**Product**
A self-contained electro-hydraulic servo cylinder: electric cables in, straight push and pull out.

**Who needs it**
Builders of presses, gates and lifting tables who want hydraulic force but have no hydraulic power unit.

**Performance**
- Stroke 560 mm.
- Push 18.7 kN, pull 11.2 kN, along the rod only. The machine's guides take side loads.
- With oil at 40 °C: out under full push within 50 s, back under full pull within 35 s.
- One full cycle every 10 minutes.
- Holds its load when power fails, and can then be released by hand.
- Works in any attitude.

**Fit**
- Lies in a channel 125 mm wide and 170 mm high, cables excepted. The channel's sides can have openings where the unit needs them. At most 1,350 mm long behind the mounting face.
- At most 40 kg dry.
- Machine plate: four M10 screws on an 85 mm circle, 110 mm register 8 mm deep.
- Load: rod eye with M36 x 2 thread.
- Customers' cabinets hold a 220 V, 400 W servo drive. Its motor must be used: 1.27 N m at 3,000 rpm, 3.8 N m peak, no brake; 60 mm square face, 50 mm pilot, four M5 on a 70 mm circle, 14 x 30 mm shaft with 5 mm key.
- Rod position and load reported as 0–10 V signals, on 24 V, through one 8-pole M12 socket.

**Environment**
- Indoors, 5 to 40 °C, IP54. May soak at 70 °C while standing.
- Routine checks are made with the unit bolted to its machine.

**Business**
- 300 a year.
- Works cost at most €3,400; tooling at most €10,000.
- We are a cylinder and hydraulics maker with welding, machining, honing, sheet-metal and paint shops. Suppliers offer castings, forgings, extrusions, mouldings, gears, heat treatment, plating and electronics.

The designer's answer:

**From two forces to one oil pressure**

Pull is 0.6 of push, so a rod that takes 40% of the piston's area lets both run at one pressure. A 63 mm bore with a 40 mm rod gives 3,117 and 1,861 mm², and 6.0 MPa either way. A 45 mm rod would need 7.3 MPa to pull, and the motor cannot give that continuously. A 50 mm bore would need 9.5 MPa from a pump a third smaller, so leakage would take about twice the share of the flow.

The pump displaces 0.99 cm³ a turn. At 85% efficiency the motor then gives 2π × 1.27 × 0.85 / 0.99 = 6.9 MPa. With 0.6 kN of seal drag and 0.3 MPa of valve loss, the push needs about 6.5. A pump of 1.25 cm³ would need 1.5 N m for that. One of 0.8 cm³ would take about 60 s to extend.

**One line through the channel**

Beside the cylinder, the power unit would shorten the product. But its valve housing is 108 mm across, and with even a bare 73 mm tube that makes 181 mm, over the 170 allowed. So cylinder, sensor bay, valves, pump and motor stand on one axis. Only a 10 mm pipe runs outside, taking oil to the rod end.

**Where the rod's oil goes**

The rod displaces 1,257 mm² × 560 mm = 0.70 L, which must be stored without a free surface if any attitude is allowed. With gas room and a reserve for heat, the reservoir needs 1.4 L. Behind the valves, in a 110 mm bore, that and its separating piston would add about 190 mm and bring the length to 1,415 mm.

The reservoir therefore surrounds the cylinder. The honed tube is ground to 72.8 mm outside and stands in a barrel of 90 mm bore. An aluminium ring floats between them, with gas in front and oil behind, and moves 320 mm per stroke. The gas is charged to 4 bar with the rod in and falls to about 1.1 bar with it out. That still pushes the ring with about 250 N, against an estimated 70 N of drag.

**Rod, piston and the dead ends**

The rod is hardened hollow bar, chromed, with a screwed-in rod end. Its 22 mm bore admits an 8 mm magnetostrictive probe. Counting motor turns would not do, as the pump leaks.

A piston seated flat on the gland would expose only 629 mm² to the oil. At the 7.5 MPa relief setting that gives 4.7 kN, and the rated pull would never start. Two crossed channels, 33 mm wide and 1 mm deep, leave four pads of about 160 mm² in all on each stop. The piston should then start from either end.

**A small pump with a fixed gap**

Two 10-tooth gears, module 1.5 and 7 mm wide, run in bronze blocks inside a ductile-iron body. End play is 0.02 mm. Body, blocks and gears are ground as a set, each face within 0.004 mm. This is simple and works both ways, but it leaks: an estimated 0.2 to 0.7 L/min of the 3 L/min displaced, with warm VG 32 oil at full load. The pump stands in oil and draws make-up through two sprung balls behind strainers, and through the shuttle described below.

**Holding, lowering and relieving**

A motor brake would not hold the load, because the pump would let it sink by about 2 mm/s. A counterbalance cartridge in each line holds it and meters it down. They are set to 8 MPa, a third above the load's 6.0. A shuttle joins the pump's low side to the reservoir. Main reliefs open at 7.5 MPa. Two further cartridges relieve heated, trapped oil at 9 MPa and serve as the manual release. A 0.8 MPa valve protects the reservoir.

The pipe lies between the rod end and its holding valve, so a break would drop a pulling load. All oil from the rod end therefore leaves through a rupture valve, which closes at 4 L/min; normal travel sends out 1.8 at most. The collar's wall of 7 mm is too thin for it, so it sits in the gland's only oil way.

**Load path**

The tube's front end floats in the gland, so the barrel carries the thrust: 23.4 kN at relief over 727 mm² is 32 MPa. The welds' fatigue life under it has yet to be calculated. At 9 MPa the tube's 4.9 mm wall sees 9 × 31.5 / 4.9 = 58 MPa. Each mounting screw takes 5.9 kN of thrust, and an estimated 7.5 kN on the worst one with the overhang.

**Bar, tube and catalogue**

The cost and tooling limits speak against patterns and dies for 300 housings a year. Bodies are turned and milled from bar, and barrel and tube are drawn S355. Both are welded to the rear head, and the barrel also to the collar. The only mould makes the pump's shaped seal, and one shape serves both covers. Valve cartridges are bought, so the manifold needs cavities but no valve seats of its own. The housing is 6061 aluminium; in steel it would add over 8 kg and break the mass limit.

**Motor and wires**

A keyed hub and a bronze cross piece drive the pump's tang, and tolerate offset between the shafts. The hub's set screws are reached through two plugged ports. A V-ring on the motor's shaft runs on the motor's face, and three sintered vents let out any oil that weeps past the pump's shaft seal.

The probe and two pressure transducers plug into a round board in a dry bay. The board hangs on a service cap with the M12 socket. Looped leads let it draw out with the oil left in. Motor and encoder keep their own sockets.

**Building and servicing**

Rear head, tube, barrel and collar are welded together and painted. The floating ring goes in, then rod with piston, then gland with rupture valve. Probe and sensor housing follow, then the manifold with its valves and pump, and the end cover with four long tie screws. Coupling, motor and pipe come last. Oil is metered in with the rod in, then the gas is charged.

The charge valve sits in the gland's rim, 21 mm behind the machine face and clear of the 8 mm register. A gauge there shows the oil level when read with the rod in and again with it out; one low reading could as well be lost gas. Before any plug is drawn, gas is let off, the load propped and both manual releases opened slowly, as the holding valves keep oil under pressure.

**Against the brief**

- Stroke: met, 560 mm between stops.
- Push: not yet shown. Starting off the rear stop takes 1.23 N m, and rated torque gives 19.9 kN, but on a guessed efficiency and drag, which must be measured.
- Pull: unproven, and possible only with brief overload. The end of retraction needs about 1.30 N m, with an estimated 0.1 MPa lost in the rupture valve, and starting off the gland 1.35, against 1.27 rated and 3.8 peak. Starting takes 7.3 MPa, only 3% under the relief; if drag and the valve's tolerance use that up, the setting must rise.
- Times: to be tested. At the worst estimated leakage they are about 47 s and 28 s, with the creep up to the stops. Hotter oil is slower.
- Duty: to be tested. At most 400 W for 75 s in 600 is about 50 W, or some 14 K over 0.35 m² of surface, so there is no cooler.
- Power failure: holding valves and manual release are fitted, and a rupture valve against a broken pipe; drift past the seals is to be tested. So is the rupture valve's closing flow, against normal travel and manual release. A leak too small to close it still lets a pulling load out, at up to 36 mm/s. This stays open: that holding valve must move to the gland, or the buyer confirm that the machine catches the load.
- Attitude: met for the oil supply, as no oil surface is free. But through a vent at the pump's end alone, a weeping shaft seal would drain clear of the motor only with the unit level. Two more vents therefore open 5 mm from the motor's face, on top and on the far side, and the V-ring guards the motor's shaft. With the motor down, some 4 mm of oil can still stand on that face, so this stays a weak spot until it is tested wet on the customers' motor. If oil gets in, the bell needs a drain flush with the face.
- Channel: met, 112 mm wide and 153.5 mm high. It needs side openings at the charge valve, the two manual releases and the M12 socket. Length: met, 1,225 mm.
- Mass: about 35 kg dry, an estimate to be weighed.
- Machine plate: met, four M10 on an 85 mm circle and a 110 mm rim. Motor: met, 50 mm pilot, 70 mm circle, 14 mm keyed bore. Position signal: met, 0–10 V. Load signal: missed, as the socket gives two pressures. The board must weight them by area and subtract, or the buyer let the drive do it, which is still to be asked.
- Rod eye: M36 x 2 is met, but the thread is only 28 mm long, shorter than the ISO 4395 series. Unless the buyer confirms that his eyes suit it, it must be lengthened.
- 5 °C start: suction and torque with cold oil are still to be worked out.
- IP54: to be tested.
- 70 °C soak: to be tested. The reservoir should reach about 6 bar, under its 8 bar valve.
- Checks in place: met for the gas and oil level.
- Works cost and tooling: not costed. Bar stock, bought cartridges and the single mould serve them.

The stop pads are a trade-off. Driven onto the gland at relief with the rated load pulling too, they see 34.6 kN / 160 mm² = 216 MPa, or 245 with trapped oil heated to 9 MPa, against 275 for C45. Larger pads would cost starting force, so the servo drive must run the last 5 mm before both stops at half speed and cut the motor on contact; its settings are not written yet. Much slower, the pump's leakage could stall the rod.

design.py (build123d, millimetres) builds the pieces and their assembly, and ends with product, the parts list, where each made piece names the folder of its shop programs. Its other words: bodies: what moves as one, the first standing still; joins: how the copies of a body hold; joints: a tree, each at 0 in the pose drawn; holds_by: the pair that keeps a setting, or hand, or load; stops: copies that meet at the end of a range; couples: gears, screws, belts and cables; springs: their two ends; cables: drawn only; order: each copy with the way it comes from, and how far; show: about six seconds of the product at work; stands: false if it is held, hung or bolted down; mounted: what a wall, door or bench holds; carries: the load of its use; yearly: how many are made in a year; spec: the ratings, loads, sizes and flows of such a product; drives: what moves each axis; tools: tool points with their payload; tolerances: datums, sizes and fits that matter, by piece. Part 1 of 3:

FILE: design.py
"""Inline electro-hydraulic servo cylinder, 63/40 x 560.

A 400 W servo turns a reversible gear pump that stands in oil in the black housing. Line A feeds
the cap end through the housing, line B the rod end through the pipe, and line T joins the pump
well to the sealed reservoir between barrel and cylinder tube. A counterbalance valve in each line
holds the load and lets it down; a shuttle opens the pump's idle side to the well.

Every screw, both rod studs, the rupture valve and the taper plugs are set with sealing threadlocker.

A piece's own Z runs along the main axis toward the motor, its Y is up and its X the far side.
"""

import math
from typing import NamedTuple

from build123d import *


# ---------------------------------------------------------------- standard sizes


class Thread(NamedTuple):
    d: float
    pitch: float
    core: float


M3, M5, M6, M8, M10 = Thread(3, 0.5, 2.5), Thread(5, 0.8, 4.2), Thread(6, 1, 5), Thread(8, 1.25, 6.8), Thread(10, 1.5, 8.5)
M8F, M10F, M12F = Thread(8, 1, 7), Thread(10, 1, 9), Thread(12, 1, 11)
M18F, M20F = Thread(18, 1.5, 16.5), Thread(20, 1.5, 18.5)
M24F, M36F, M95F = Thread(24, 2, 22), Thread(36, 2, 34), Thread(95, 2, 93)
G18, G14 = Thread(9.73, 0.907, 8.8), Thread(13.16, 1.337, 11.8)  # ISO 228 G1/8 and G1/4


class Groove(NamedTuple):
    z: float
    width: float
    d: float


class Step(NamedTuple):
    """One tool's share of a hole; depth is that of its full diameter, from the mouth."""

    kind: str
    d: float
    depth: float
    pitch: float = 0


class Holes(NamedTuple):
    name: str
    way: tuple
    mouths: list
    steps: list


FRONT, REAR, TOP, BOTTOM, NEAR, FAR = (0, 0, -1), (0, 0, 1), (0, 1, 0), (0, -1, 0), (-1, 0, 0), (1, 0, 0)
running, slip, free = 0.03, 0.05, 0.2  # clearances, taken off the shaft; free where a weld or a second shoulder would bind
lead_in, ramp_angle, drill_point, dowel_grip = 0.4, 30, 118, 0.02


def drill(d, depth):
    return [Step("drill", d, depth)]


def flat(d, depth):
    return [Step("flat", d, depth)]


def countersink(d, floor=0):
    return [Step("sink", d + 2 * lead_in, floor)]


def bored(d, depth):
    return flat(d - 0.5, depth) + [Step("bore", d, depth)]


def reamed(d, depth):
    return drill(d - (0.2 if d < 13 else 0.5), depth + 1) + [Step("ream", d, depth)]


def dowel_seat(d, depth):
    """Reamed under size, so that an m6 dowel is pressed in."""
    return drill(d - 0.2, depth + 1) + [Step("ream", round(d - dowel_grip, 2), depth)] + countersink(d)


def tapped(thread, depth, drilled=None):
    return drill(thread.core, drilled or depth + 2 * thread.pitch) + [Step("tap", thread.d, depth, thread.pitch)]


def ramped(steps):
    """A cartridge's cavity, with a lead-in for the O-ring where the point of the drill above runs into each reamed bore."""
    ramps = []
    for mouth in [step.d + 2 * lead_in for step in steps if step.kind == "ream"]:
        above = min((step for step in steps if step.kind == "drill" and step.d > mouth), key=lambda step: step.d)
        ramps.append(Step("ramp", mouth, above.depth + (above.d - mouth) / 2 / math.tan(math.radians(drill_point / 2))))
    return steps + ramps


def on_face(z, *places):
    return [(x, y, z) for x, y in places]


def mirrored(x, y):
    return [(x, y), (-x, y), (-x, -y), (x, -y)]


def on_circle(d, *angles):
    return [(d / 2 * math.cos(math.radians(angle)), d / 2 * math.sin(math.radians(angle))) for angle in angles]


def near_side(degrees):
    """The outward direction so many degrees above the near side."""
    return (-math.cos(math.radians(degrees)), math.sin(math.radians(degrees)), 0)


def radial(name, way, d, z, steps):
    """A hole that enters a round piece of diameter d at station z."""
    return Holes(name, way, [(way[0] * d / 2, way[1] * d / 2, z)], steps)


def ring_groove(z, d, cord, inside=False, backup=0):
    """The groove of an O-ring that seals on diameter d; backup is the width of a backup ring beside it."""
    depth, width = {1: (0.75, 1.4), 1.5: (1.25, 2), 2: (1.5, 2.8), 3: (2.5, 4)}[cord]
    return Groove(z, width + backup, d + 2 * depth * (1 if inside else -1))


# Turned outlines run from front to rear as (z, diameter), (z, diameter, chamfer) or (z, diameter, 0, radius).

# ---------------------------------------------------------------- main sizes

bore, stroke = 63, 560  # ISO 3320 bore
rod_d, barrel_d, collar_d, housing_d, manifold_d, frame = 40, 95, 110, 112, 108, 60
tube_stock, barrel_bore = 73, 90  # the reservoir lies between these
tube_d, rod_ground = tube_stock - 0.2, rod_d - 0.08  # as ground; chrome brings the rod to f7
rod_end_len, bare_rod, gland_head, collar_len = 50, 52, 34, 78
housing_len, manifold_len, cover_len, bell_len = 62, 145, 32, 46
gland_len, gland_shoulder, piston_len = 118, 102, 72
head_spigot, head_step, head_weld, head_len, head_pilot = 12, 25, 31, 77, 4
pipe_d, pipe_wall, pipe_height = 10, 1.5, 80
axis_height = housing_d / 2

# Stations along the main axis, from the tip of the closed rod
rod_z = rod_end_len
gland_z = rod_z + bare_rod
collar_z = gland_z + gland_head
barrel_z = gland_z + gland_shoulder
piston_z = gland_z + gland_len + stroke
head_z = piston_z + piston_len
housing_z = head_z + head_len
manifold_z = housing_z + housing_len
cover_z = manifold_z + manifold_len
bell_z = cover_z + cover_len
motor_z = bell_z + bell_len

# Oil lines and screw patterns that the pieces of the power unit share
line_a, line_b, line_t, cap_tap = (-25, 0), (25, 0), (0, -35), (0, 25)
line_d, line_ring, line_seat = 9, (10, 2), flat(14, 1.5)
head_screws, clock_pin, pin_d, pin_len = mirrored(19, 33), (-36, -14), 5, 12
tie_circle, tie_angle = 94, 30
tie_screws = mirrored(tie_circle / 2 * math.cos(math.radians(tie_angle)), tie_circle / 2 * math.sin(math.radians(tie_angle)))
motor_circle, motor_pilot, motor_shaft, motor_shaft_len = 70, 50, 14, 30  # the face of a 60 mm servo
motor_screws = mirrored(*[motor_circle / 2 * math.cos(math.radians(45))] * 2)
pin_hole, pin_seat = reamed(pin_d, pin_len / 2 + 0.5) + countersink(pin_d), dowel_seat(pin_d, pin_len / 2 + 0.5)

# ---------------------------------------------------------------- rod and piston

rod_seat, rod_bore = 10, M24F.core  # the rod is hollow for the position probe
rod_len = piston_z + rod_seat - rod_z
stud_d, stud_pilot, stud_len, thread_relief = 25, 12, 42, 4
rod_socket = drill(stud_d - 0.5, stud_pilot + 1.5) + [Step("ream", stud_d, stud_pilot + 1.5), Step("tap", M24F.d, stud_len + 4, M24F.pitch), Step("sink", stud_d + 2, 0)]
rod_holes = [Holes("Front socket", FRONT, [(0, 0, 0)], rod_socket), Holes("Rear socket", REAR, [(0, 0, rod_len)], rod_socket)]

rod_thread_len, rod_flats, rod_flats_len = 28, 36, 15  # M36 x 2 of the ISO 4395 series, but shorter; a rod eye tightens on the shoulder
rod_neck, rod_cone = rod_d - 1, 2.5  # the flats lie on a neck that passes inside the lips of seal and wiper, and the cone behind them spreads the lips
rod_collar = rod_thread_len + thread_relief
rod_flats_end = rod_collar + rod_flats_len
rod_end_outside = [(0, M36F.d, 2), (rod_collar, M36F.d), (rod_collar, rod_neck, 0.2), (rod_flats_end, rod_neck), (rod_flats_end + rod_cone, rod_ground), (rod_end_len, rod_ground),
                   (rod_end_len, stud_d - slip), (rod_end_len + stud_pilot, stud_d - slip), (rod_end_len + stud_pilot, M24F.d), (rod_end_len + stud_len, M24F.d, 1.5)]
rod_end_ring = ring_groove(rod_end_len + 4, stud_d, 2)
rod_end_grooves = [Groove(rod_thread_len, thread_relief, M36F.d - 3), rod_end_ring, Groove(rod_end_len + stud_pilot, thread_relief, M24F.d - 3)]

# Piston, its bolt and their seals
band_width, band_thickness, band_gap, backup_width = 10, 1.5, 2, 1.5
piston_d, piston_web, piston_recess = bore - 0.6, 50, 48
piston_outside = [(0, piston_d, 1), (piston_len, piston_d, 1)]
piston_inside = [(0, rod_d, 1), (rod_seat, rod_d), (rod_seat, stud_d, 1), (piston_web, stud_d, 1), (piston_web, piston_recess), (piston_len, piston_recess, 0.5)]
piston_bands = [Groove(z, band_width + 0.2, bore - 2 * band_thickness) for z in (8, 54)]
glide_groove, glide_cord, glide_bore = Groove(34, 4.2, 52), 3.5, 58  # ISO 7425-1 housing
rod_seat_relief = Groove(rod_seat - 2, 2, rod_d + 1)

bolt_flats, bolt_flange, bolt_flange_len, bolt_head, bolt_bore = 32, 38, 3, 20, 11
magnet_d, magnet_bore, magnet_len = 25.4, 13.5, 7.9
magnet_seat, magnet_floor, magnet_cushion = 26, 7, 1.6  # a 2 mm O-ring under the magnet keeps it against its circlip
bolt_grip = piston_web - rod_seat
bolt_outside = [(-bolt_grip - stud_len, M24F.d, 1.5), (-bolt_grip - stud_pilot, M24F.d), (-bolt_grip - stud_pilot, stud_d - slip), (0, stud_d - slip), (0, bolt_flange, 0.5), (bolt_head, bolt_flange, 2)]
bolt_inside = [(-bolt_grip - stud_len, bolt_bore, 1), (magnet_floor, bolt_bore, 1), (magnet_floor, magnet_seat), (bolt_head, magnet_seat, 0.5)]
bolt_rings = [ring_groove(-bolt_grip - 7, stud_d, 2), ring_groove(-bolt_grip / 2, stud_d, 2)]
bolt_relief = Groove(-bolt_grip - stud_pilot - thread_relief, thread_relief, M24F.d - 3)
magnet_top = magnet_floor + magnet_cushion + magnet_len
magnet_clip = Groove(magnet_top - 0.1, 1.3, 27.2)  # DIN 472, 26 x 1.2

# ---------------------------------------------------------------- gland, collar, barrel and rear head

gland_land, gland_thread_end, gland_bore, oil_way, oil_way_z, oil_groove = 92, 50, rod_d + 0.5, 46, 68, Groove(66, 22, 86)
port_z, port_face, port_floor = 44, 24, 53  # the rod-end port, from the collar's front
stop_gap, stop_height = 33, 1  # two crossed channels leave four stop pads on gland and rear head, so that oil gets behind the seated piston
gland_outside = [(0, collar_d, 3), (gland_head, collar_d, 0.5), (gland_head, M95F.d), (gland_thread_end - 1.5, M95F.d), (gland_thread_end, gland_land - free),
                 (oil_groove.z, gland_land - free), (oil_groove.z, barrel_bore - free), (gland_shoulder, barrel_bore - free, 1), (gland_shoulder, bore - slip), (gland_len, bore - slip, 1.5)]
gland_inside = [(0, rod_d + 5.5, 0.5), (4, rod_d + 5.5), (4, gland_bore), (oil_way_z, gland_bore, 1), (oil_way_z, oil_way), (gland_len, oil_way, 1.5)]
gland_rings = [ring_groove(z, d, 3, backup=backup_width) for z, d in ((58.5, gland_land), (93, barrel_bore), (109, bore))]
gland_grooves = [Groove(gland_head, 3.5, M95F.d - 3), oil_groove, *gland_rings]
wiper_groove, cup_groove, cup_len, cup_backup = Groove(2, 5, rod_d + 8), Groove(14, 9.5, rod_d + 10), 7.3, 1.5  # ISO 6195 A and ISO 5597 housings, the latter lengthened for its backup
cup_play = cup_groove.width - cup_backup - cup_len  # the oil takes it up toward the backup
gland_bands = [Groove(z, band_width + 0.2, rod_d + 2 * band_thickness) for z in (32, 50)]
# The charge valve lies sunk in the gland's rim, behind the machine's register. Its gas way passes under it, is plugged for good
# below the mounting face, and slants out to the reservoir
charge_z, gas_pocket, gas_pocket_edge, gas_recess = 21, 19, 1.3, 14
gas_d, gas_inner_r, gas_outer_r, gas_slant, gas_plug_sink = 5, 31, 38.5, 9, 2
gas_heading = Vector(REAR).rotate(Axis.Y, gas_slant)
gas_run = (gas_outer_r - gas_inner_r) / gas_heading.X
gas_mouth = Vector(gas_outer_r, 0, gland_shoulder)
gas_knee = gas_mouth - gas_heading * gas_run
charge_port = radial("Gas charge port", FAR, collar_d, charge_z, [Step("sink", gas_pocket + 2 * gas_pocket_edge, 0)] + flat(gas_pocket, gas_recess)
                     + tapped(M8F, gas_recess + 9.5, gas_recess + 11) + countersink(M8F.d, gas_recess))
gas_way = Holes("Gas way", FRONT, on_face(0, (gas_inner_r, 0)), tapped(M8F, gas_plug_sink + 9.5) + countersink(M8F.d) + drill(gas_d, math.ceil(gas_knee.Z)))
slanted_way = Holes("Slanted gas way", tuple(gas_heading), [tuple(gas_mouth + gas_heading)], drill(gas_d, math.ceil(gas_run) + 1))
# Tapped head mounting, style MX5 of ISO 6099: the gland's face seats on the machine, the first 8 mm of its rim centre it, and four M10 screws
# take the thrust and the overhang, 7.5 kN on the worst of them at the relief setting
mount_circle, mount_depth = 85, 20
mount_holes = Holes("Mounting holes", FRONT, on_face(0, *on_circle(mount_circle, 45, 135, 225, 315)), tapped(M10, mount_depth) + countersink(M10.d))
# The only way out of the rod end, so that its rupture valve holds a pulling load if the pipe breaks
rupture_sink, rupture_len = 3.5, 12
rupture_port = radial("Oil way and rupture valve G1/4", TOP, gland_land, gland_head + port_z,
                      tapped(G14, 16, 18.5) + countersink(G14.d, (gland_land - oil_groove.d) / 2) + drill(6, 26))
gland_holes = [charge_port, mount_holes, gas_way, slanted_way, rupture_port,
               Holes("Spanner holes", FRONT, on_face(0, (0, 40), (0, -40)), drill(8, 8))]

collar_socket = gland_shoulder - gland_head
collar_cove_z, collar_cove, collar_thread_relief = 57, 4, Groove(17.5, 4, M95F.d + 1)
collar_cove_circle = collar_d + 1.5
collar_outside = [(0, collar_d, 1), (collar_len - 9, collar_d, 0, 14), (collar_len, barrel_d + 7)]
collar_inside = [(0, M95F.d, 0.5), (collar_thread_relief.z + collar_thread_relief.width, M95F.d), (24, gland_land), (52, gland_land), (55, barrel_bore),
                 (collar_socket, barrel_bore), (collar_socket, barrel_d + 0.3), (collar_len, barrel_d + 0.3, 0.5)]
# The wall holds five turns of the port's thread: 50 Nm on the banjo bolt takes them to 0.43 of yield.
collar_port = radial("Rod-end port G1/4", TOP, collar_d, port_z, flat(port_face + 4, collar_d / 2 - port_floor) + tapped(G14, 14))
collar_bleed = radial("Rod-end bleed port", near_side(45), collar_d, 35, tapped(M8F, 13))
collar_lock = radial("Gland lock screw", near_side(10), collar_d, 11, tapped(M6, 11))
collar_holes = [collar_port, collar_bleed, collar_lock]

tube_float, tube_edge = 1.5, 0.3
seal_mouth, seal_ramp, outer_ramp, seal_ramp_len = 1, 0.6, 0.4, 2  # a chamfer, then an ISO 3601-2 ramp deeper than the seals stand proud
tube_len, barrel_len = head_z + head_spigot - barrel_z - tube_float, head_z + head_weld - barrel_z
tube_outside = [(0, tube_d - 2 * outer_ramp), (seal_ramp_len, tube_d), (tube_len, tube_d)]


def honed(d, length):
    ramp_z = seal_mouth - seal_ramp
    return [(0, d + 2 * seal_mouth), (ramp_z, d + 2 * seal_ramp), (ramp_z + seal_ramp_len, d), (length - tube_edge, d), (length, d + 2 * tube_edge)]


probe_d, probe_nose_d, probe_nose, probe_head_d, probe_head_len = 8, 24, 7, 28, 35
head_end, head_pilot_d, weld_fit = head_len + head_pilot, 90, 0.1
probe_z, probe_way = head_end - probe_head_len - free, probe_d + 2.5
head_outside = [(0, bore - weld_fit, stop_height + 0.5), (head_spigot, bore - weld_fit), (head_spigot, tube_d, 2), (head_step, tube_d), (head_step, barrel_bore - weld_fit, 0.5), (head_weld, barrel_bore - weld_fit),
                (head_weld, barrel_d + 1.5, 2), (head_weld + 8, barrel_d + 1.5), (head_weld + 10, barrel_d), (head_len - free, barrel_d, 0.5), (head_len - free, head_pilot_d - slip), (head_end, head_pilot_d - slip, 0.5)]
head_inside = [(0, probe_way), (probe_z, probe_way), (probe_z, probe_nose_d), (probe_z + probe_nose, probe_nose_d, 1),
               (probe_z + probe_nose, probe_head_d), (head_end, probe_head_d, 1)]
head_neck, head_plug_z, head_plug_sink, head_line_d = Groove(head_step - 7, 7, 66), 58, 4.5, 5
head_bleed = radial("Cap-end bleed port G1/4", TOP, barrel_d, head_plug_z, flat(port_face, head_plug_sink) + tapped(G14, 19, 21.5))
head_lock = radial("Probe lock screw", near_side(45), barrel_d, head_plug_z, drill(5.5, 20) + tapped(M5, 35.5))
cap_gauge = Holes("Cap-end transducer port", REAR, on_face(head_end, cap_tap), tapped(M10F, 9.5) + countersink(M10F.d) + drill(head_line_d, 41))
head_pin = Holes("Clocking dowel", REAR, on_face(head_end, clock_pin), pin_seat)
head_holes = [head_bleed, head_lock, cap_gauge, head_pin,
              Holes("Probe way", FRONT, [(0, 0, stop_height)], countersink(probe_way)),
              Holes("Line A and bleed way", FRONT, on_face(stop_height, line_a, cap_tap), drill(head_line_d, 40)),
              Holes("Line A", REAR, on_face(head_end, line_a), drill(head_line_d, 41)),
              Holes("Line T", REAR, on_face(head_end, line_t), drill(line_d, head_end - head_neck.z - 1)),
              Holes("Housing screws", REAR, on_face(head_end, *head_screws), tapped(M8, 17.5) + countersink(M8.d))]

# Gas-sprung ring in the reservoir, drawn with the rod in and the reservoir full
# With the rod in and the gas side open, 0.86 L is metered into the reservoir and the plugs are shut. The gas is charged last, to 4 bar at 20 C,
# and is let off before any plug is drawn. A gauge on the charge valve shows the level.
# It stands at 1.1 bar with the rod out, 250 N on the ring against some 70 N of drag, and at 6 bar with the rod in at 70 C, well under the safety valve.
ring_z, ring_len, ring_land, ring_skirt, ring_play = 440, 44, 24, 78, 0.8  # the skirt spans the tube's weld and stops the seals short of it
ring_outside = [(0, barrel_bore - ring_play, 1), (ring_len, barrel_bore - ring_play, 1)]
ring_inside = [(0, tube_d + ring_play, 1), (ring_land, tube_d + ring_play, 1), (ring_land, ring_skirt), (ring_len, ring_skirt, 1)]
ring_band_play = 0.15  # the aluminium ring grows more than the barrel as the oil warms
ring_bands = [Groove(z, band_width + 0.2, barrel_bore - ring_band_play - 2 * band_thickness) for z in (3, 24)]
ring_outer_seal, ring_inner_seal = Groove(17, 3.2, 82.5), Groove(9, 3.2, 80)  # PTFE glide rings on O-rings, in housings of the light ISO 7425 series
ring_cord, ring_squeeze = 2.5, 0.35
ring_outer_back, ring_inner_back = ring_outer_seal.d + 2 * (ring_cord - ring_squeeze), ring_inner_seal.d - 2 * (ring_cord - ring_squeeze)
ring_swing = round(stroke * rod_d**2 / (barrel_bore**2 - tube_d**2))  # 0.70 L of the 1.4 L that it can sweep

# ---------------------------------------------------------------- gear pump

module, teeth, pressure_angle, face_width, backlash = 1.5, 10, 25, 7, 0.1  # 1 cm3 a turn
centres, tip_d, root_d = module * teeth, module * (teeth + 2), module * (teeth - 2.5)
pump_d, plate_len, block_len, journal_d, block_waist = 58, 10, 10, 8, 5
journal_root, journal_chamfer = 0.5, 0.6  # the block's chamfer clears the radius at the journal's root
body_len = face_width + 2 * block_len
pump_y = centres / 2  # the drive gear lies on the main axis, the idler above it
gear_places = [(0, -pump_y), (0, pump_y)]
pump_screws, pump_screw_len, pump_screw_sink = mirrored(16, 17.5), 50, 5.5
pump_pins, pump_pin_d, pump_pin_len, pump_pin_seat = [(-8, 23.5), (-8, -23.5)], 4, 50, 8
port_x, port_d, port_ring = 12, 5, (8, 2)
inlet_places, inlet_ball, inlet_d, inlet_lift, inlet_floor, strainer_d, strainer_len = [(-20, 0), (20, 0)], 6, 4, 2, 16, 14, 3
inlet_guide, inlet_guide_depth, inlet_spring_hole = 6.5, 5.9, 5
pocket_x, pocket_d, inlet_slot, inlet_slot_depth = 10, 11, 4, 5
track_tips, track_radii, track_inner = (30, 22), (6, 11.5), 12  # centre lines of the shaped seal
seal_groove, seal_groove_depth, seal_width, seal_height = 2, 1.55, 1.3, 2
drain_slot, drain_slot_depth = 4, 3
trap_slot, trap_slot_depth, trap_land = 4.5, 1, 2.4  # they open the oil that the mesh traps to the outlet while it shrinks, and to the inlet while it grows
plate_outside, body_outside = [(0, pump_d, 0.5), (plate_len, pump_d, 0.5)], [(0, pump_d, 0.5), (body_len, pump_d, 0.5)]


def stack_holes(length):
    """Screw and dowel holes through a piece of the pump."""
    return [Holes("Screw holes", REAR, on_face(length, *pump_screws), drill(5.5, length + 1)),
            Holes("Dowel holes", REAR, on_face(length, *pump_pins), reamed(pump_pin_d, length + 1) + countersink(pump_pin_d))]


pump_ports = Holes("Ports A and B", FRONT, on_face(0, (-port_x, 0), (port_x, 0)), flat(12, 1.5) + drill(port_d, plate_len + 1))
port_cover_holes = [pump_ports, *stack_holes(plate_len), Holes("Journal drains", REAR, on_face(plate_len, *gear_places), drill(2, plate_len + 1))]
pump_body_holes = [*stack_holes(body_len),
                   Holes("Port pockets", REAR, on_face(body_len, (-pocket_x, 0), (pocket_x, 0)), drill(pocket_d, body_len + 1)),
                   Holes("Inlet check bores", REAR, on_face(body_len, *inlet_places), flat(inlet_guide, inlet_guide_depth) + flat(inlet_spring_hole, inlet_floor)),
                   Holes("Gear chambers", REAR, on_face(body_len, *gear_places), bored(tip_d, body_len + 1))]
pump_inlets = Holes("Inlets", REAR, on_face(plate_len, *inlet_places), bored(strainer_d, strainer_len) + drill(inlet_d, plate_len + 1))
drive_cover_holes = [pump_inlets,
                     Holes("Screw holes", REAR, on_face(plate_len, *pump_screws), flat(9, pump_screw_sink) + drill(5.5, plate_len + 1)),
                     Holes("Dowel holes", FRONT, on_face(0, *pump_pins), reamed(pump_pin_d, 5.5) + countersink(pump_pin_d)),
                     Holes("Shaft hole", REAR, on_face(plate_len, gear_places[0]), drill(journal_d + 0.5, plate_len + 1)),
                     Holes("Journal drain", REAR, on_face(plate_len, gear_places[1]), drill(2, plate_len + 1))]
block_holes = [Holes("Journal bores", REAR, on_face(block_len, *gear_places), reamed(journal_d, block_len + 1) + [Step("sink", journal_d + 2 * journal_chamfer, 0)])]

# The end clearance is fixed: body, blocks and gears are ground to width as a set, and the oil lays the blocks back on the covers.
# At 60 bar and 40 C the gear faces then pass 0.07 to 0.27 L/min, and the tips 0.15 to 0.35, of the 3 L/min displaced.
tip_play, end_play, set_limit = 0.08, 0.02, 0.004  # set_limit: plus or minus on each ground face; the body is ground last, to the measured blocks and gears
journal_len, shaft_len, coupling_play = 9.5, 44.5, 0.1
tang, tang_len, tang_d, tang_cone = 3, 6.5, 7, 1.5  # the tang passes inside the shaft seal's lip, and the cone behind it spreads the lip
journal, shaft_end = journal_d - running, face_width + shaft_len
tang_root = shaft_end - tang_len - 0.5


def gear_blank(*rear_end):
    """A gear on its shaft; z = 0 is the front of its room between the bearing blocks."""
    a, b, tip = end_play / 2, face_width - end_play / 2, tip_d - tip_play
    return [(-journal_len, journal, 0.5), (a, journal, 0, journal_root), (a, tip), (b, tip), (b, journal, 0, journal_root), *rear_end]


drive_blank = gear_blank((tang_root - tang_cone, journal), (tang_root, tang_d), (shaft_end, tang_d, 0.5))
idler_blank = gear_blank((face_width + journal_len, journal, 0.5))

# ---------------------------------------------------------------- valves

# The holding valves are counterbalance cartridges, set to 80 bar with a 3:1 pilot. Each lies across the manifold: its load port on its own line,
# its middle port on its own pump gallery, its nose on the other one. The rated push comes down with 6 bar of pilot and 63 bar in the cap end;
# the rated pull goes out with 4 bar of pilot and 67 bar in the rod end. Neither reaches a relief valve.
washer_len, valve_floor, valve_head, valve_head_len, valve_thread, valve_len = 1.5, 47, 26, 4, 14, 52.5
valve_x, seat_d, pilot_d = valve_floor + washer_len, 16, 14
seat_ring, pilot_ring = ring_groove(-32, seat_d, 1.5), ring_groove(-49.5, pilot_d, 1.5)
valve_step, poppet_seat, poppet_bore, poppet_stem, poppet_roof, hold_lift = -33.5, -28, 6, 3, -17, 2.5

# The pump's higher side drives the shuttle over, whatever the load. Its waist then joins the lower side to the well:
# the surplus oil leaves there on retraction, and the make-up oil comes in there on extension.
shuttle_d, shuttle_waist, shuttle_land, shuttle_half, shuttle_tip, shuttle_travel, shuttle_root = 8, 5, 3, 9.5, 13.5, 4.5, 0.5
shuttle_end = [(shuttle_half, shuttle_d - running, 0.2), (shuttle_half, shuttle_waist, 0, shuttle_root), (shuttle_tip, shuttle_waist, 0.5)]
shuttle_outside = [*[(-z, *rest) for z, *rest in reversed(shuttle_end)], *shuttle_end]
shuttle_groove = Groove(shuttle_land - shuttle_half, 2 * (shuttle_half - shuttle_land), shuttle_waist)
shuttle_stop = shuttle_tip + shuttle_travel  # the bore's floor on one side, the plug's nose on the other

gauge_thread, gauge_len, gauge_washer = 8, 24, 1
plug_floor, plug_head, plug_head_len, plug_thread, plug_nose, plug_key, plug_key_depth = 46, 14, 5, -11, 7.5, 5, 3.5
plug_x = plug_floor + gauge_washer
plug_tip = shuttle_stop - plug_x
plug_outside = [(plug_tip, plug_nose, 0.5), (plug_thread, plug_nose), (plug_thread, M10F.d, 0.8), (0, M10F.d), (0, plug_head, 0.3), (plug_head_len, plug_head, 0.8)]
plug_relief = Groove(-2.5, 2.5, 8.4)
plug_pilot = Holes("Pilot of the key socket", REAR, [(0, 0, plug_head_len)], drill(plug_key + 0.2, plug_key_depth + 1.5))


def ball_rise(ball, hole):
    """How far a ball's centre stands from the rim of a hole that it lies on."""
    return math.sqrt(ball**2 - hole**2) / 2


class Coil(NamedTuple):
    wire: float
    outer: float
    coils: int
    free: float
    fitted: float


inlet_wire, inlet_outer = 0.3, 3.9  # the inlet balls open at 0.2 bar
inlet_coil = Coil(inlet_wire, inlet_outer, 10, 12.7, round(inlet_floor - ball_rise(inlet_ball, inlet_d) - ball_rise(inlet_ball, inlet_outer - 2 * inlet_wire), 2))

# ---------------------------------------------------------------- the black housing

manifold_pilot_d, manifold_pilot, probe_window = 105, 3, 22
housing_floor = housing_len - manifold_pilot
housing_outside = [(0, housing_d, 1), (housing_len, housing_d, 1)]
housing_inside = [(0, head_pilot_d, 0.5), (head_pilot, head_pilot_d), (head_pilot, probe_window, 0.5), (housing_floor, probe_window),
                  (housing_floor, manifold_pilot_d), (housing_len, manifold_pilot_d, 0.5)]
bay_x, bay_width, bay_height, bay_corner, bay_depth = 10, 52, 38, 8, 47  # dry bay for sensors and board
housing_web, head_screw_sink, head_screw_len = housing_floor - head_pilot, 35, 35
hatch_z, hatch_seat, hatch_d, hatch_face, hatch_depth, hatch_lead, cap_circle = 31, 46, 36, 50, 25, 0.8, 43  # on the far side
hatch_sink = housing_d / 2 - hatch_seat
cap_screws = on_circle(cap_circle, 60, 140, 225, 325)  # no two gaps alike, so that the cap screws down one way only
hatch = radial("Hatch", FAR, housing_d, hatch_z, flat(hatch_face, hatch_sink) + [Step("sink", hatch_d + 2 * hatch_lead, hatch_sink)] + bored(hatch_d, hatch_depth))
hatch_screws = Holes("Cap screws", FAR, [(hatch_seat, y, hatch_z - x) for x, y in cap_screws], tapped(M3, 6, 7.5))
housing_pin = Holes("Clocking dowel", REAR, on_face(housing_floor, clock_pin), pin_seat)
housing_holes = [hatch, hatch_screws, housing_pin,
                 Holes("Clocking dowel", FRONT, on_face(head_pilot, clock_pin), pin_hole),
                 Holes("O-ring seats", FRONT, on_face(head_pilot, line_a, line_t), line_seat),
                 Holes("Lines A and T", REAR, on_face(housing_floor, line_a, line_t), line_seat + drill(line_d, housing_web + 1)),
                 Holes("Transducer room", REAR, on_face(housing_floor, cap_tap), drill(20, housing_web + 1)),
                 Holes("Head screws", REAR, on_face(housing_floor, *head_screws), flat(14, head_screw_sink) + drill(9, housing_web + 1)),
                 Holes("Tie screws", REAR, on_face(housing_floor, *tie_screws), tapped(M6, 13) + countersink(M6.d))]

board_d, board_thickness, board_screws, board_spacer = 35, 1.6, [(0, 13.5), (0, -13.5)], 3
board_plugs = {"J2": (-12, 0, 90), "J3": (-8, 8.5, 0), "J4": (-8, -8.5, 180)}  # JST PH: x, y and turn; their tails stand clear of the socket's shell
plug_poles, plug_pitch, plug_height, plug_tail, plug_hole = 3, 2, 8, 3.4, 0.75
socket_body, socket_foot, socket_len, socket_nut_len, socket_flat, socket_pin, socket_hole = 5, 1, 14, 3, 5.3, 0.8, 1.1
socket_pins = [*on_circle(5.5, 57, 123, 180, 225, 270, 315, 0), (0, 0)]  # IEC 61076-2-101 M12, A-coded, male: pins 1 to 8 on the mating face, the key on +Y

# The service cap carries socket and board, and draws out on its leads with the oil left in
cap_flange, cap_spigot, cap_panel, cap_pilot = 3, 6, 3, 10
socket_z = socket_body - board_spacer - cap_spigot
cap_outside = [(-cap_spigot, hatch_d - slip, 0.5), (0, hatch_d - slip), (0, hatch_face - 0.5, 0.3), (cap_flange, hatch_face - 0.5, 0.5)]
cap_inside = [(-cap_spigot, 18, 0.3), (socket_z, 18), (socket_z, cap_pilot), (socket_z + cap_panel, cap_pilot), (socket_z + cap_panel, 21), (cap_flange, 21, 0.5)]
cap_ring, cap_ring_size = Groove(-4.5, 2.6, 32.6), (32.5, 2)  # squeezed 15%, as it only keeps out dust and spray
cap_holes = [Holes("Cap screws", REAR, on_face(cap_flange, *cap_screws), drill(3.4, cap_flange + 1)),
             Holes("Jacking threads", REAR, on_face(cap_flange, *on_circle(cap_circle, 0, 180)), tapped(M3, cap_flange + 1)),  # two of its own screws lift the cap out
             Holes("Board screws", FRONT, on_face(-cap_spigot, *board_screws), tapped(M3, 6.2, 7.2) + countersink(M3.d))]

well_d, well_z, banjo_z, cross_y, shuttle_z, shuttle_y, gallery_d = 82, 113, 71, -2, 104, 12, 6.5
release_z, valve_z = (37, 18), (91, 51)  # line A on the near side; line B on the far side
manifold_r, release_sink, relief_sink, drain_sink, safety_sink = manifold_d / 2, 6, 10, 5, 6
manifold_outside = [(-manifold_pilot, manifold_pilot_d - slip, 0.5), (free, manifold_pilot_d - slip), (free, manifold_d, 0.5), (manifold_len, manifold_d, 0.5)]
manifold_inside = [(-manifold_pilot, 0), (well_z, 0), (well_z, well_d), (manifold_len - 2, well_d), (manifold_len, well_d + 1.5)]
valve_cavity = ramped(flat(valve_head + 2, manifold_r - valve_floor) + tapped(M20F, 23, 33.5) + reamed(seat_d, 46) + flat(pilot_d - 0.5, 69) + [Step("ream", pilot_d, 61)])
release_cavity = ramped(flat(14, release_sink) + tapped(M10F, 16, 35) + reamed(7, 44) + drill(5, manifold_r))
shuttle_cavity = (flat(plug_head + 2, manifold_r - plug_floor) + tapped(M10F, 20, 23)
                  + flat(shuttle_d - 0.2, manifold_r + shuttle_stop) + [Step("ream", shuttle_d, manifold_r + shuttle_stop - 1)])
valve_ports = [radial("Holding valve", way, manifold_d, z, valve_cavity) for way, z in zip((NEAR, FAR), valve_z)]
release_ports = [radial("Release and thermal relief", way, manifold_d, z, release_cavity) for way, z in zip((NEAR, FAR), release_z)]
shuttle_port = Holes("Shuttle bore", FAR, [(manifold_r, shuttle_y, shuttle_z)], shuttle_cavity)
relief_ports = Holes("Main reliefs", BOTTOM, [(x, -manifold_r, valve_z[0]) for x in (-port_x, port_x)],
                     ramped(flat(18, relief_sink) + tapped(M12F, 21, 33) + reamed(9, 43) + drill(port_d, manifold_r)))
manifold_port = radial("Pipe port G1/4", TOP, manifold_d, banjo_z, flat(port_face, manifold_r - port_floor) + tapped(G14, 17) + drill(7, manifold_r - cross_y))
cross_port = Holes("Line B to the pipe port", FAR, [(manifold_r, cross_y, banjo_z)], tapped(M8F, 11, manifold_r))
# Each of these two also leads a release valve's outlet to line T
drain_port = radial("Drain port G1/8", BOTTOM, manifold_d, release_z[0], flat(16, drain_sink) + tapped(G18, 14.5, 19) + drill(6, manifold_r))
safety_port = radial("Reservoir safety valve G1/8", BOTTOM, manifold_d, release_z[1], flat(16, safety_sink) + tapped(G18, 14.5, 19) + drill(6, manifold_r))
rod_gauge = Holes("Line B and its transducer", FRONT, on_face(-manifold_pilot, line_b), tapped(M10F, 9.5, 78) + countersink(M10F.d))
manifold_holes = [*valve_ports, *release_ports, shuttle_port, relief_ports, manifold_port, cross_port, drain_port, safety_port, rod_gauge,
                  Holes("Line A", FRONT, on_face(-manifold_pilot, line_a), drill(line_d, 87)),
                  Holes("Line T", FRONT, on_face(-manifold_pilot, line_t), drill(line_d, 60)),
                  Holes("Tie screws", FRONT, on_face(-manifold_pilot, *tie_screws), drill(8, 75)),
                  Holes("Clocking dowel", FRONT, on_face(-manifold_pilot, clock_pin), pin_hole),
                  Holes("Tie screws", REAR, on_face(manifold_len, *tie_screws), drill(8, 75)),
                  Holes("Line T", REAR, on_face(well_z, line_t), drill(line_d, 60)),
                  Holes("Pump galleries", REAR, on_face(well_z, (-port_x, pump_y), (port_x, pump_y)), drill(gallery_d, well_z - valve_z[1] - 2)),
                  Holes("Relief returns", REAR, on_face(well_z, (-port_x, -26), (port_x, -26)), drill(6, well_z - valve_z[0])),
                  Holes("Shuttle to the well", REAR, [(0, shuttle_y, well_z)], drill(4, well_z - shuttle_z - 2)),
                  Holes("Pump screws", REAR, on_face(well_z, *[(x, y + pump_y) for x, y in pump_screws]), tapped(M5, 10) + countersink(M5.d)),
                  Holes("Pump dowels", REAR, on_face(well_z, *[(x, y + pump_y) for x, y in pump_pins]), dowel_seat(pump_pin_d, pump_pin_seat))]
pump_z = manifold_z + well_z
body_z = pump_z + plate_len
gear_z = body_z + block_len
drive_cover_z = body_z + body_len

cover_spigot, cover_room, cover_floor, bell_pilot_d, bell_pilot = 12, 75, 18, 40, 2
lip_seal_z, lip_seal_d, lip_seal_len, tie_sink, tie_len, fill_sink = 20, 22, 7, 11, 180, 4
cover_outside = [(-cover_spigot, well_d - slip, 1), (0, well_d - slip), (0, manifold_d, 0.5), (cover_len, manifold_d, 3)]
cover_inside = [(-cover_spigot, cover_room, 0.5), (cover_floor, cover_room), (cover_floor, 12), (lip_seal_z, 12), (lip_seal_z, lip_seal_d), (cover_len - bell_pilot, lip_seal_d, 0.5),
                (cover_len - bell_pilot, bell_pilot_d), (cover_len, bell_pilot_d, 0.5)]
cover_ring, lip_seal_clip = ring_groove(-8, well_d, 2), Groove(lip_seal_z + lip_seal_len, 1.1, 23)  # DIN 472, 22 x 1
fill_angle = 55  # above the far side, so that the well vents over both pump inlets
fill_port = radial("Fill and vent port G1/8", near_side(180 - fill_angle), manifold_d, 10, flat(16, fill_sink) + tapped(G18, 19))
tie_holes = Holes("Tie screws", REAR, on_face(cover_len, *tie_screws), flat(11, tie_sink) + drill(6.6, cover_len + 1))
cover_holes = [fill_port, tie_holes, Holes("Motor screws", REAR, on_face(cover_len, *motor_screws), tapped(M5, 9.5, 11) + countersink(M5.d))]

bell_spigot = bell_pilot - 0.3
bell_corner, bell_bore, bell_recess, access_z, access_sink = 1.5, 32, 3.5, 26, 2
access_ports = [radial("Coupling access G1/4", way, frame, access_z, flat(21, access_sink) + tapped(G14, 18)) for way in (TOP, NEAR)]
# One vent at the pump's end, and two beside the motor's face for when that or their own side lies lowest
weep_ports = [Holes("Weep vent", NEAR, [(-frame / 2, -7, 13)], tapped(M5, 7, 20)),
              *[radial("Weep vent", way, frame, bell_len - 5, tapped(M5, 7, 15)) for way in (TOP, FAR)]]
bell_holes = [*access_ports, *weep_ports,
              Holes("Motor pilot and coupling room", REAR, [(0, 0, bell_len)], bored(motor_pilot, bell_recess) + flat(bell_bore, bell_len + bell_pilot + 1)),
              Holes("Motor screws", REAR, on_face(bell_len, *motor_screws), drill(5.5, bell_len + 1))]

# Oldham coupling
hub_d, hub_len, tongue, tongue_len, key_width, key_len, key_top = 28, 24, 8, 5, 5, 14, 9.3  # DIN 6885 keyway
cross_d, cross_len, cross_slot, cross_slot_len = 26, 8, 5.5, 9.5  # the slot's closed ends keep the cross piece within 0.5 of the tang's middle
tongue_lead = 0.8  # on tongue and hub, so that the motor finds it blind
hub_z = motor_z - motor_shaft_len - tongue_len
cross_z = hub_z - 0.5 - cross_len
set_screw_z = bell_z + access_z - hub_z
hub_outside, hub_inside = [(0, hub_d, 0.5), (hub_len, hub_d, 0.5)], [(0, motor_shaft), (hub_len, motor_shaft, 0.5)]
hub_holes = [radial("Set screw", way, hub_d, set_screw_z, tapped(M5, 9)) for way in (FAR, TOP)]
cross_outside = [(0, cross_d, 0.5), (cross_len + tongue_len, cross_d, 0.5)]

# Servo motor
motor_flange_len, motor_ear, motor_body_len, motor_bell_len, motor_cap_len, motor_cap_d = 20, 11, 64, 6, 23, 56
motor_corner, motor_flute, rotor_d, motor_screw_len = 10, 10, 31, 65
motor_cap_screws = mirrored(26.5, 16)

# Banjo fittings with a long neck; their pipe ends are ISO 8434-1 series 10S, the 24 degree cone drawn as a step
banjo_ball, banjo_top, banjo_neck, banjo_nose, pipe_stop, nut_z, nut_len, nut_flats = 30, 10, 22, 33, 25.5, 25, 18, 22
banjo_foot = port_floor + washer_len - pipe_height
banjo_stations = (collar_z + port_z, manifold_z + banjo_z)
pipe_len = banjo_stations[1] - banjo_stations[0] - 2 * pipe_stop  # trimmed to each unit, as the welded barrel varies by a millimetre
banjo_grip = pipe_height + banjo_top + washer_len - port_floor
banjo_threads = (6.5, 13.5)  # in the collar's wall and in the manifold

probe_len = stroke + 108
probe_ring, probe_notch = ring_groove(2, probe_nose_d, 2), Groove(head_plug_z - probe_z - 3, 6, 25)
relief_ring, release_ring = ring_groove(-29, 9, 1.5), ring_groove(-35, 7, 1)
relief_len, relief_head = 32, 5

# ---------------------------------------------------------------- features


def half_section(outside, inside=None):
    """The half section of a turned piece, with its chamfers and radii."""
    corners = [*outside, *reversed(inside or [(outside[0][0], 0), (outside[-1][0], 0)])]
    with BuildSketch(Plane.XZ) as section:
        Polygon(*[(d / 2, z) for z, d, *_ in corners], align=None)
        for z, d, *edge in corners:
            corner = section.vertices().sort_by_distance((d / 2, z))[0]
            if len(edge) == 1:
                chamfer(corner, edge[0])
            elif edge:
                fillet(corner, edge[1])
    return section.sketch


def groove_section(groove, mouth, root):
    """The half section of a groove that opens toward the diameter mouth; root is the radius in its corners."""
    walls = (groove.z, groove.z + groove.width)
    return half_section([(z, mouth) for z in walls], [(z, groove.d, 0, root) if root else (z, groove.d) for z in walls])


def cut_grooves(grooves, mouth, root=0):
    for groove in grooves:
        revolve(groove_section(groove, mouth, root), Axis.Z, mode=Mode.SUBTRACT)


def hole_shape(steps):
    """The room of a stepped hole, from its mouth down -Z."""
    with BuildPart() as room:
        with BuildSketch(Plane.XZ):
            for kind, d, depth, _ in steps:
                point = {"drill": d / 2 / math.tan(math.radians(drill_point / 2)), "sink": d / 2, "ramp": d / 2 / math.tan(math.radians(ramp_angle))}.get(kind, 0)
                Polygon((0, 0), (0, -depth - point), (d / 2, -depth), *[(d / 2, 0)] * (depth > 0), align=None)
        revolve(axis=Axis.Z)
    return room.part


def cut_holes(table):
    for holes in table:
        room = hole_shape(holes.steps)
        with Locations(*[Plane(mouth, z_dir=holes.way) for mouth in holes.mouths]):
            add(room, mode=Mode.SUBTRACT)


def hexagon(flats, z=0):
    with BuildSketch(Plane.XY.offset(z)) as outline:
        RegularPolygon(flats / 2, 6, major_radius=False)
    return outline.sketch


def beside(width, z, reach, turned=0):
    """All that lies to both sides of a blade of that width along X."""
    with BuildSketch(Plane.XY.offset(z)) as outline:
        Rectangle(reach, reach, rotation=turned)
        Rectangle(reach, width, rotation=turned, mode=Mode.SUBTRACT)
    return outline.sketch


def stop_channels(z):
    """All that lies between the four pads of an end stop."""
    with BuildSketch(Plane.XY.offset(z)) as channels:
        Rectangle(tube_d, stop_gap)
        Rectangle(stop_gap, tube_d)
    return channels.sketch


def seal_track(width, z=0):
    """The pump's shaped seal: a loop round the oil ways, one round the journals, and two bars that part A from B."""
    (x, y), (end_r, top_r) = track_tips, track_radii
    with BuildSketch() as middle:
        Polygon((x, 0), (0, y), (-x, 0), (0, -y), align=None)
        fillet(middle.vertices().filter_by(lambda v: abs(v.Y) < 1), end_r)
        fillet(middle.vertices().filter_by(lambda v: abs(v.X) < 1), top_r)
    outer, inner = offset(middle.sketch, width / 2, mode=Mode.PRIVATE), offset(middle.sketch, -width / 2, mode=Mode.PRIVATE)
    with BuildSketch(Plane.XY.offset(z)) as track:
        add(outer)
        add(inner, mode=Mode.SUBTRACT)
        Rectangle(width, middle.sketch.bounding_box().size.Y)
        SlotCenterToCenter(centres, track_inner + width, rotation=90)
        SlotCenterToCenter(centres, track_inner - width, rotation=90, mode=Mode.SUBTRACT)
    return track.sketch


def block_outline():
    with BuildSketch() as outline:
        with Locations(*gear_places):
            Circle((tip_d - running) / 2)
        fillet(outline.vertices().filter_by(lambda v: abs(v.Y) < 0.01), block_waist)
    return outline.sketch


def socket_opening():
    """The socket's hole in the cap; its flat takes the torque of nut and plug."""
    with BuildSketch(Plane.XY.offset(socket_z)) as opening:
        Circle((M12F.d + free) / 2)
        with Locations((0, -socket_flat - free / 2)):
            Rectangle(M12F.d, M12F.d, align=(Align.CENTER, Align.MAX), mode=Mode.SUBTRACT)
        fillet(opening.vertices().group_by(Axis.Y)[0], 2.5)
    return opening.sketch


def tooth_gaps():
    """The gaps of an involute gear with a tooth on +X."""
    base = centres / 2 * math.cos(math.radians(pressure_angle))

    def involute(r):
        angle = math.acos(base / r)
        return math.tan(angle) - angle

    def flank(r, side):
        half = math.pi / 2 / teeth + backlash / centres - involute(centres / 2) + involute(max(r, base))
        return (r * math.cos(half), side * r * math.sin(half))

    radii = [base + (tip_d / 2 + 0.2 - base) * (k / 6) ** 1.5 for k in range(7)]
    with BuildSketch() as gap:
        with BuildLine():
            for side in (1, -1):
                Spline(*[flank(r, side) for r in radii])
                Line(flank(root_d / 2 + 0.4, side), flank(base, side))
            ThreePointArc(flank(root_d / 2 + 0.4, 1), (root_d / 2, 0), flank(root_d / 2 + 0.4, -1))
            Polyline(flank(radii[-1], 1), (tip_d, 0), flank(radii[-1], -1))
        make_face()
    with BuildSketch() as gaps:
        with PolarLocations(0, teeth, start_angle=180 / teeth):
            add(gap.sketch)
    return gaps.sketch


def motor_flutes(z):
    with BuildSketch(Plane.XY.offset(z)) as flutes:
        with PolarLocations(motor_circle / 2 + motor_flute / 2, 4, start_angle=45):
            SlotCenterToCenter(motor_flute, motor_flute)
    return flutes.sketch


# ---------------------------------------------------------------- made pieces


def make_rod():
    with BuildPart() as rod:
        revolve(half_section([(0, rod_ground), (rod_len, rod_ground)], [(0, rod_bore), (rod_len, rod_bore)]), Axis.Z)
        cut_holes(rod_holes)
    return rod.part


def make_rod_end():
    with BuildPart() as rod_end:
        revolve(half_section(rod_end_outside), Axis.Z)
        cut_grooves(rod_end_grooves, rod_d + 1)
        extrude(beside(rod_flats, rod_collar, 2 * rod_d, turned=90), rod_flats_end - rod_collar, mode=Mode.SUBTRACT)
    return rod_end.part


def make_piston():
    with BuildPart() as piston:
        revolve(half_section(piston_outside, piston_inside), Axis.Z)
        cut_grooves([*piston_bands, glide_groove], bore)
        cut_grooves([rod_seat_relief], 0)
    return piston.part


def make_piston_bolt():
    with BuildPart() as bolt:
        revolve(half_section(bolt_outside, bolt_inside), Axis.Z)
        cut_grooves([*bolt_rings, bolt_relief], stud_d + 1)
        cut_grooves([magnet_clip], 0)
        with BuildSketch(Plane.XY.offset(bolt_flange_len)):
            Circle(bolt_flange)
            RegularPolygon(bolt_flats / 2, 6, major_radius=False, mode=Mode.SUBTRACT)
        extrude(amount=bolt_head, mode=Mode.SUBTRACT)
    return bolt.part


def make_gland():
    with BuildPart() as gland:
        revolve(half_section(gland_outside, gland_inside), Axis.Z)
        cut_grooves(gland_grooves, M95F.d + 1)
        cut_grooves([wiper_groove, cup_groove, *gland_bands], 0)
        extrude(stop_channels(gland_len), -stop_height, mode=Mode.SUBTRACT)
        cut_holes(gland_holes)
    return gland.part


def make_collar():
    with BuildPart() as collar:
        revolve(half_section(collar_outside, collar_inside), Axis.Z)
        with Locations((0, 0, collar_cove_z)):
            Torus(collar_cove_circle / 2, collar_cove / 2, mode=Mode.SUBTRACT)
        cut_grooves([collar_thread_relief], 0)
        cut_holes(collar_holes)
    return collar.part


def make_barrel():
    with BuildPart() as barrel:
        revolve(half_section([(0, barrel_d), (barrel_len, barrel_d)], honed(barrel_bore, barrel_len)), Axis.Z)
    return barrel.part


def make_cylinder_tube():
    with BuildPart() as tube:
        revolve(half_section(tube_outside, honed(bore, tube_len)), Axis.Z)
    return tube.part


def make_rear_head():
    with BuildPart() as head:
        revolve(half_section(head_outside, head_inside), Axis.Z)
        cut_grooves([head_neck], tube_d + 1)
        extrude(stop_channels(0), stop_height, mode=Mode.SUBTRACT)
        cut_holes(head_holes)
    return head.part


def make_compensator_ring():
    with BuildPart() as ring:
        revolve(half_section(ring_outside, ring_inside), Axis.Z)
        cut_grooves([*ring_bands, ring_outer_seal], barrel_bore)
        cut_grooves([ring_inner_seal], 0)
    return ring.part


def make_sensor_housing():
    with BuildPart() as housing:
        revolve(half_section(housing_outside, housing_inside), Axis.Z)
        with BuildSketch(Plane.XY.offset(housing_floor)):
            with Locations((bay_x, 0)):
                RectangleRounded(bay_width, bay_height, bay_corner)
        extrude(amount=-bay_depth, mode=Mode.SUBTRACT)
        cut_holes(housing_holes)
    return housing.part


def make_service_cap():
    with BuildPart() as cap:
        revolve(half_section(cap_outside, cap_inside), Axis.Z)
        extrude(socket_opening(), cap_panel, mode=Mode.SUBTRACT)
        cut_grooves([cap_ring], hatch_d)
        cut_holes(cap_holes)
    return cap.part


def make_manifold():
    with BuildPart() as manifold:
        revolve(half_section(manifold_outside, manifold_inside), Axis.Z)
        cut_holes(manifold_holes)
    return manifold.part


def make_end_cover():
    with BuildPart() as cover:
        revolve(half_section(cover_outside, cover_inside), Axis.Z)
        cut_grooves([cover_ring], well_d)
        cut_grooves([lip_seal_clip], 0)
        cut_holes(cover_holes)
    return cover.part

def make_bell_housing():
    with BuildPart() as bell:
        with BuildSketch():
            RectangleRounded(frame, frame, bell_corner)
        extrude(amount=bell_len)
        revolve(half_section([(-bell_spigot, bell_pilot_d - slip, lead_in), (0, bell_pilot_d - slip)]), Axis.Z)
        cut_holes(bell_holes)
    return bell.part


def make_port_cover():
    with BuildPart() as cover:
        revolve(half_section(plate_outside), Axis.Z)
        extrude(seal_track(seal_groove, plate_len), -seal_groove_depth, mode=Mode.SUBTRACT)
        with BuildSketch():  # joins the journals and the shuttle to the well
            SlotCenterPoint((0, -pump_d / 2), gear_places[1], drain_slot)
        extrude(amount=drain_slot_depth, mode=Mode.SUBTRACT)
        cut_holes(port_cover_holes)
    return cover.part


def make_pump_body():
    with BuildPart() as body:
        revolve(half_section(body_outside), Axis.Z)
        with BuildSketch(Plane.XY.offset(body_len)):  # from each inlet ball to its port pocket
            SlotCenterPoint((0, 0), inlet_places[1], inlet_slot)
        extrude(amount=-inlet_slot_depth, mode=Mode.SUBTRACT)
        cut_holes(pump_body_holes)
    return body.part


def make_drive_cover():
    with BuildPart() as cover:
        revolve(half_section(plate_outside), Axis.Z)
        extrude(seal_track(seal_groove), seal_groove_depth, mode=Mode.SUBTRACT)
        cut_holes(drive_cover_holes)
    return cover.part


def make_bearing_block():
    with BuildPart() as block:
        extrude(block_outline(), block_len)
        with BuildSketch(Plane.XY.offset(block_len)):
            with PolarLocations(trap_land / 2 + tip_d / 2, 2):
                SlotOverall(tip_d, trap_slot)
        extrude(amount=-trap_slot_depth, mode=Mode.SUBTRACT)
        cut_holes(block_holes)
    return block.part


def make_pump_seal():
    with BuildPart() as seal:
        extrude(seal_track(seal_width), seal_height)
    return seal.part


def make_idler_gear():
    with BuildPart() as gear:
        revolve(half_section(idler_blank), Axis.Z)
        extrude(tooth_gaps(), face_width, mode=Mode.SUBTRACT)
    return gear.part


def make_drive_gear():
    with BuildPart() as gear:
        revolve(half_section(drive_blank), Axis.Z)
        extrude(tooth_gaps(), face_width, mode=Mode.SUBTRACT)
        extrude(beside(tang - coupling_play, shaft_end, tip_d), -tang_len, mode=Mode.SUBTRACT)
    return gear.part


def make_shuttle():
    with BuildPart() as shuttle:
        revolve(half_section(shuttle_outside), Axis.Z)
        cut_grooves([shuttle_groove], shuttle_d + 1, shuttle_root)
    return shuttle.part


def make_valve_plug():
    with BuildPart() as plug:
        revolve(half_section(plug_outside), Axis.Z)
        cut_grooves([plug_relief], M10F.d + 1)
        cut_holes([plug_pilot])
        extrude(hexagon(plug_key, plug_head_len), -plug_key_depth, mode=Mode.SUBTRACT)
    return plug.part


def make_inlet_spring():
    return make_sleeve(inlet_coil.outer, inlet_coil.outer - 2 * inlet_coil.wire, inlet_coil.fitted)


def make_coupling_hub():
    with BuildPart() as hub:
        revolve(half_section(hub_outside, hub_inside), Axis.Z)
        with BuildSketch():
            Rectangle(key_top, key_width, align=(Align.MIN, Align.CENTER))
        extrude(amount=hub_len, mode=Mode.SUBTRACT)
        with BuildSketch():
            Rectangle(tongue, 2 * hub_d)
        extrude(amount=tongue_len, mode=Mode.SUBTRACT)
        with BuildSketch(Plane.XZ):
            Trapezoid(tongue + 2 * tongue_lead, tongue_lead, 45, align=(Align.CENTER, Align.MIN))
        extrude(amount=hub_d, both=True, mode=Mode.SUBTRACT)
        cut_holes(hub_holes)
    return hub.part


def make_cross_piece():
    with BuildPart() as cross:
        revolve(half_section(cross_outside), Axis.Z)
        extrude(beside(tongue - coupling_play, cross_len, 2 * cross_d), tongue_len, mode=Mode.SUBTRACT)
        with BuildSketch(Plane.YZ):
            with Locations(*[(side * (tongue - coupling_play) / 2, cross_len + tongue_len) for side in (-1, 1)]):
                RegularPolygon(tongue_lead, 4)
        extrude(amount=cross_d, both=True, mode=Mode.SUBTRACT)
        with BuildSketch():
            SlotOverall(cross_slot_len, tang, rotation=90)
        extrude(amount=cross_slot, mode=Mode.SUBTRACT)
    return cross.part


def make_pipe():
    return make_sleeve(pipe_d, pipe_d - 2 * pipe_wall, pipe_len)


def make_junction_board():
    with BuildPart() as board:
        with BuildSketch():
            Circle(board_d / 2)
            with Locations(*board_screws):
                Circle(3.2 / 2, mode=Mode.SUBTRACT)
            with Locations(*[(-x, y) for x, y in socket_pins]):  # the socket stands on the back
                Circle(socket_hole / 2, mode=Mode.SUBTRACT)
            with Locations(*[Location((x, y), turn) for x, y, turn in board_plugs.values()]), GridLocations(plug_pitch, 0, plug_poles, 1):
                Circle(plug_hole / 2, mode=Mode.SUBTRACT)
        extrude(amount=board_thickness)
    return board.part


# ---------------------------------------------------------------- bought parts


def make_sleeve(outer, inner, length, gap=0):
    """A washer, band, spacer or tube on z = 0; with a gap it is split."""
    with BuildPart() as sleeve:
        with BuildSketch():
            Circle(outer / 2)
            Circle(inner / 2, mode=Mode.SUBTRACT)
            if gap:
                Rectangle(outer, gap, align=(Align.MIN, Align.CENTER), mode=Mode.SUBTRACT)
        extrude(amount=length)
    return sleeve.part


def make_o_ring(inner, cord):
    with BuildPart() as ring:
        Torus((inner + cord) / 2, cord / 2)
    return ring.part


def make_ball(d):
    with BuildPart() as ball:
        Sphere(d / 2)
    return ball.part


def make_dowel(d, length):
    with BuildPart() as dowel:
        revolve(half_section([(0, d, d / 10), (length, d, d / 10)]), Axis.Z)
    return dowel.part


def make_cap_screw(d, length):
    head, key = {3: (5.5, 2.5), 5: (8.5, 4), 6: (10, 5), 8: (13, 6)}[d]
    with BuildPart() as screw:
        revolve(half_section([(-length, d, min(0.6, 0.12 * d)), (0, d), (0, head), (d, head, d / 12)]), Axis.Z)
        extrude(hexagon(key, d), -0.55 * d, mode=Mode.SUBTRACT)
    return screw.part


def make_set_screw(d, length):
    with BuildPart() as screw:
        revolve(half_section([(-length, d, 0.6), (0, d)]), Axis.Z)
        extrude(hexagon(d / 2), -0.4 * length, mode=Mode.SUBTRACT)
    return screw.part


def make_screw_plug(thread, length, head, key):
    """DIN 908, with its own profile seal under the head."""
    with BuildPart() as plug:
        revolve(half_section([(-length, thread.d, 0.8), (0, thread.d), (0, head), (3, head, 0.6)]), Axis.Z)
        extrude(hexagon(key, 3), -key, mode=Mode.SUBTRACT)
    return plug.part


def make_wiper():
    a, b, heel = wiper_groove.z, wiper_groove.z + wiper_groove.width, wiper_groove.d
    with BuildPart() as wiper:
        revolve(half_section([(-2, rod_d + 1), (a, rod_d + 3.6), (a, heel + 0.4), (b, heel + 0.4)], [(-2, rod_d - 0.6), (a, rod_d + 0.8), (b, rod_d + 0.8)]), Axis.Z)
    return wiper.part


def make_rod_seal():
    lips, d = cup_len, cup_groove.d
    with BuildPart() as seal:
        revolve(half_section([(0, d - 0.2), (lips - 1, d + 0.8), (lips, d - 0.6), (lips, d - 3), (3, rod_d + 5)],
                             [(0, rod_d + 0.2), (lips - 1, rod_d - 0.8), (lips, rod_d + 0.6), (lips, rod_d + 3)]), Axis.Z)
    return seal.part


def make_shaft_seal():
    with BuildPart() as seal:
        revolve(half_section([(0, lip_seal_d + 0.2, 0.5), (lip_seal_len, lip_seal_d + 0.2)],
                             [(0, lip_seal_d - 4), (5, lip_seal_d - 4), (5, journal_d + 4), (1.5, journal_d + 3), (1.5, journal_d + 0.6), (2.5, journal_d - 0.6), (lip_seal_len, journal_d + 1)]), Axis.Z)
    return seal.part


def make_strainer():
    with BuildPart() as strainer:
        revolve(half_section([(0, strainer_d + 0.04), (strainer_len, strainer_d + 0.04)], [(0, strainer_d - 1.5), (strainer_len - 0.4, strainer_d - 1.5), (strainer_len - 0.4, 0), (strainer_len, 0)]), Axis.Z)
        with GridLocations(2.2, 2.2, 4, 4):  # the mesh
            Box(1.8, 1.8, 3 * strainer_len, mode=Mode.SUBTRACT)
    return strainer.part


def make_holding_valve():
    """Of its inside only the poppet's room is drawn, without the springs, the damper and the free-flow check"""
    load_port, pump_port, room = line_b[0] - valve_x, port_x - valve_x, 11
    with BuildPart() as valve:
        revolve(half_section([(-valve_len, pilot_d - slip, 0.6), (valve_step, pilot_d - slip), (valve_step, seat_d - slip, 0.4), (-valve_thread, seat_d - slip),
                              (-valve_thread, M20F.d, 1.2), (0, M20F.d), (0, valve_head, 0.3), (valve_head_len, valve_head, 1)],
                             [(-valve_len, poppet_stem + running), (pump_port - 4, poppet_stem + running), (pump_port - 4, poppet_bore), (poppet_seat, poppet_bore),
                              (poppet_seat, room), (poppet_roof, room), (poppet_roof, 0), (valve_head_len, 0)]), Axis.Z)
        cut_grooves([seat_ring, pilot_ring], M20F.d)
        cut_holes([radial("Port", way, seat_d, z, flat(4, 6)) for z in (load_port, pump_port) for way in (TOP, BOTTOM, NEAR, FAR)])
        extrude(hexagon(8, valve_head_len), -6, mode=Mode.SUBTRACT)
    return valve.part


def make_holding_poppet():
    with BuildPart() as poppet:
        revolve(half_section([(1 - valve_len, poppet_stem), (poppet_seat - (poppet_bore - poppet_stem) / 2, poppet_stem), (poppet_seat + 0.5, poppet_bore + 1),
                              (poppet_seat + 1.5, poppet_bore + 1), (poppet_seat + 1.5, poppet_stem), (poppet_roof - hold_lift, poppet_stem)]), Axis.Z)
    return poppet.part


def make_safety_valve():
    head = 5.5
    with BuildPart() as valve:
        revolve(half_section([(-8, G18.d, 0.6), (0, G18.d), (0, 14), (head, 14, 0.8)]), Axis.Z)
        cut_holes([Holes("Inlet", FRONT, [(0, 0, -8)], drill(4, 6)), Holes("Outlets", REAR, on_face(head, *on_circle(10, 90, 210, 330)), drill(2, 4))])
        extrude(hexagon(5, head), -4, mode=Mode.SUBTRACT)
    return valve.part
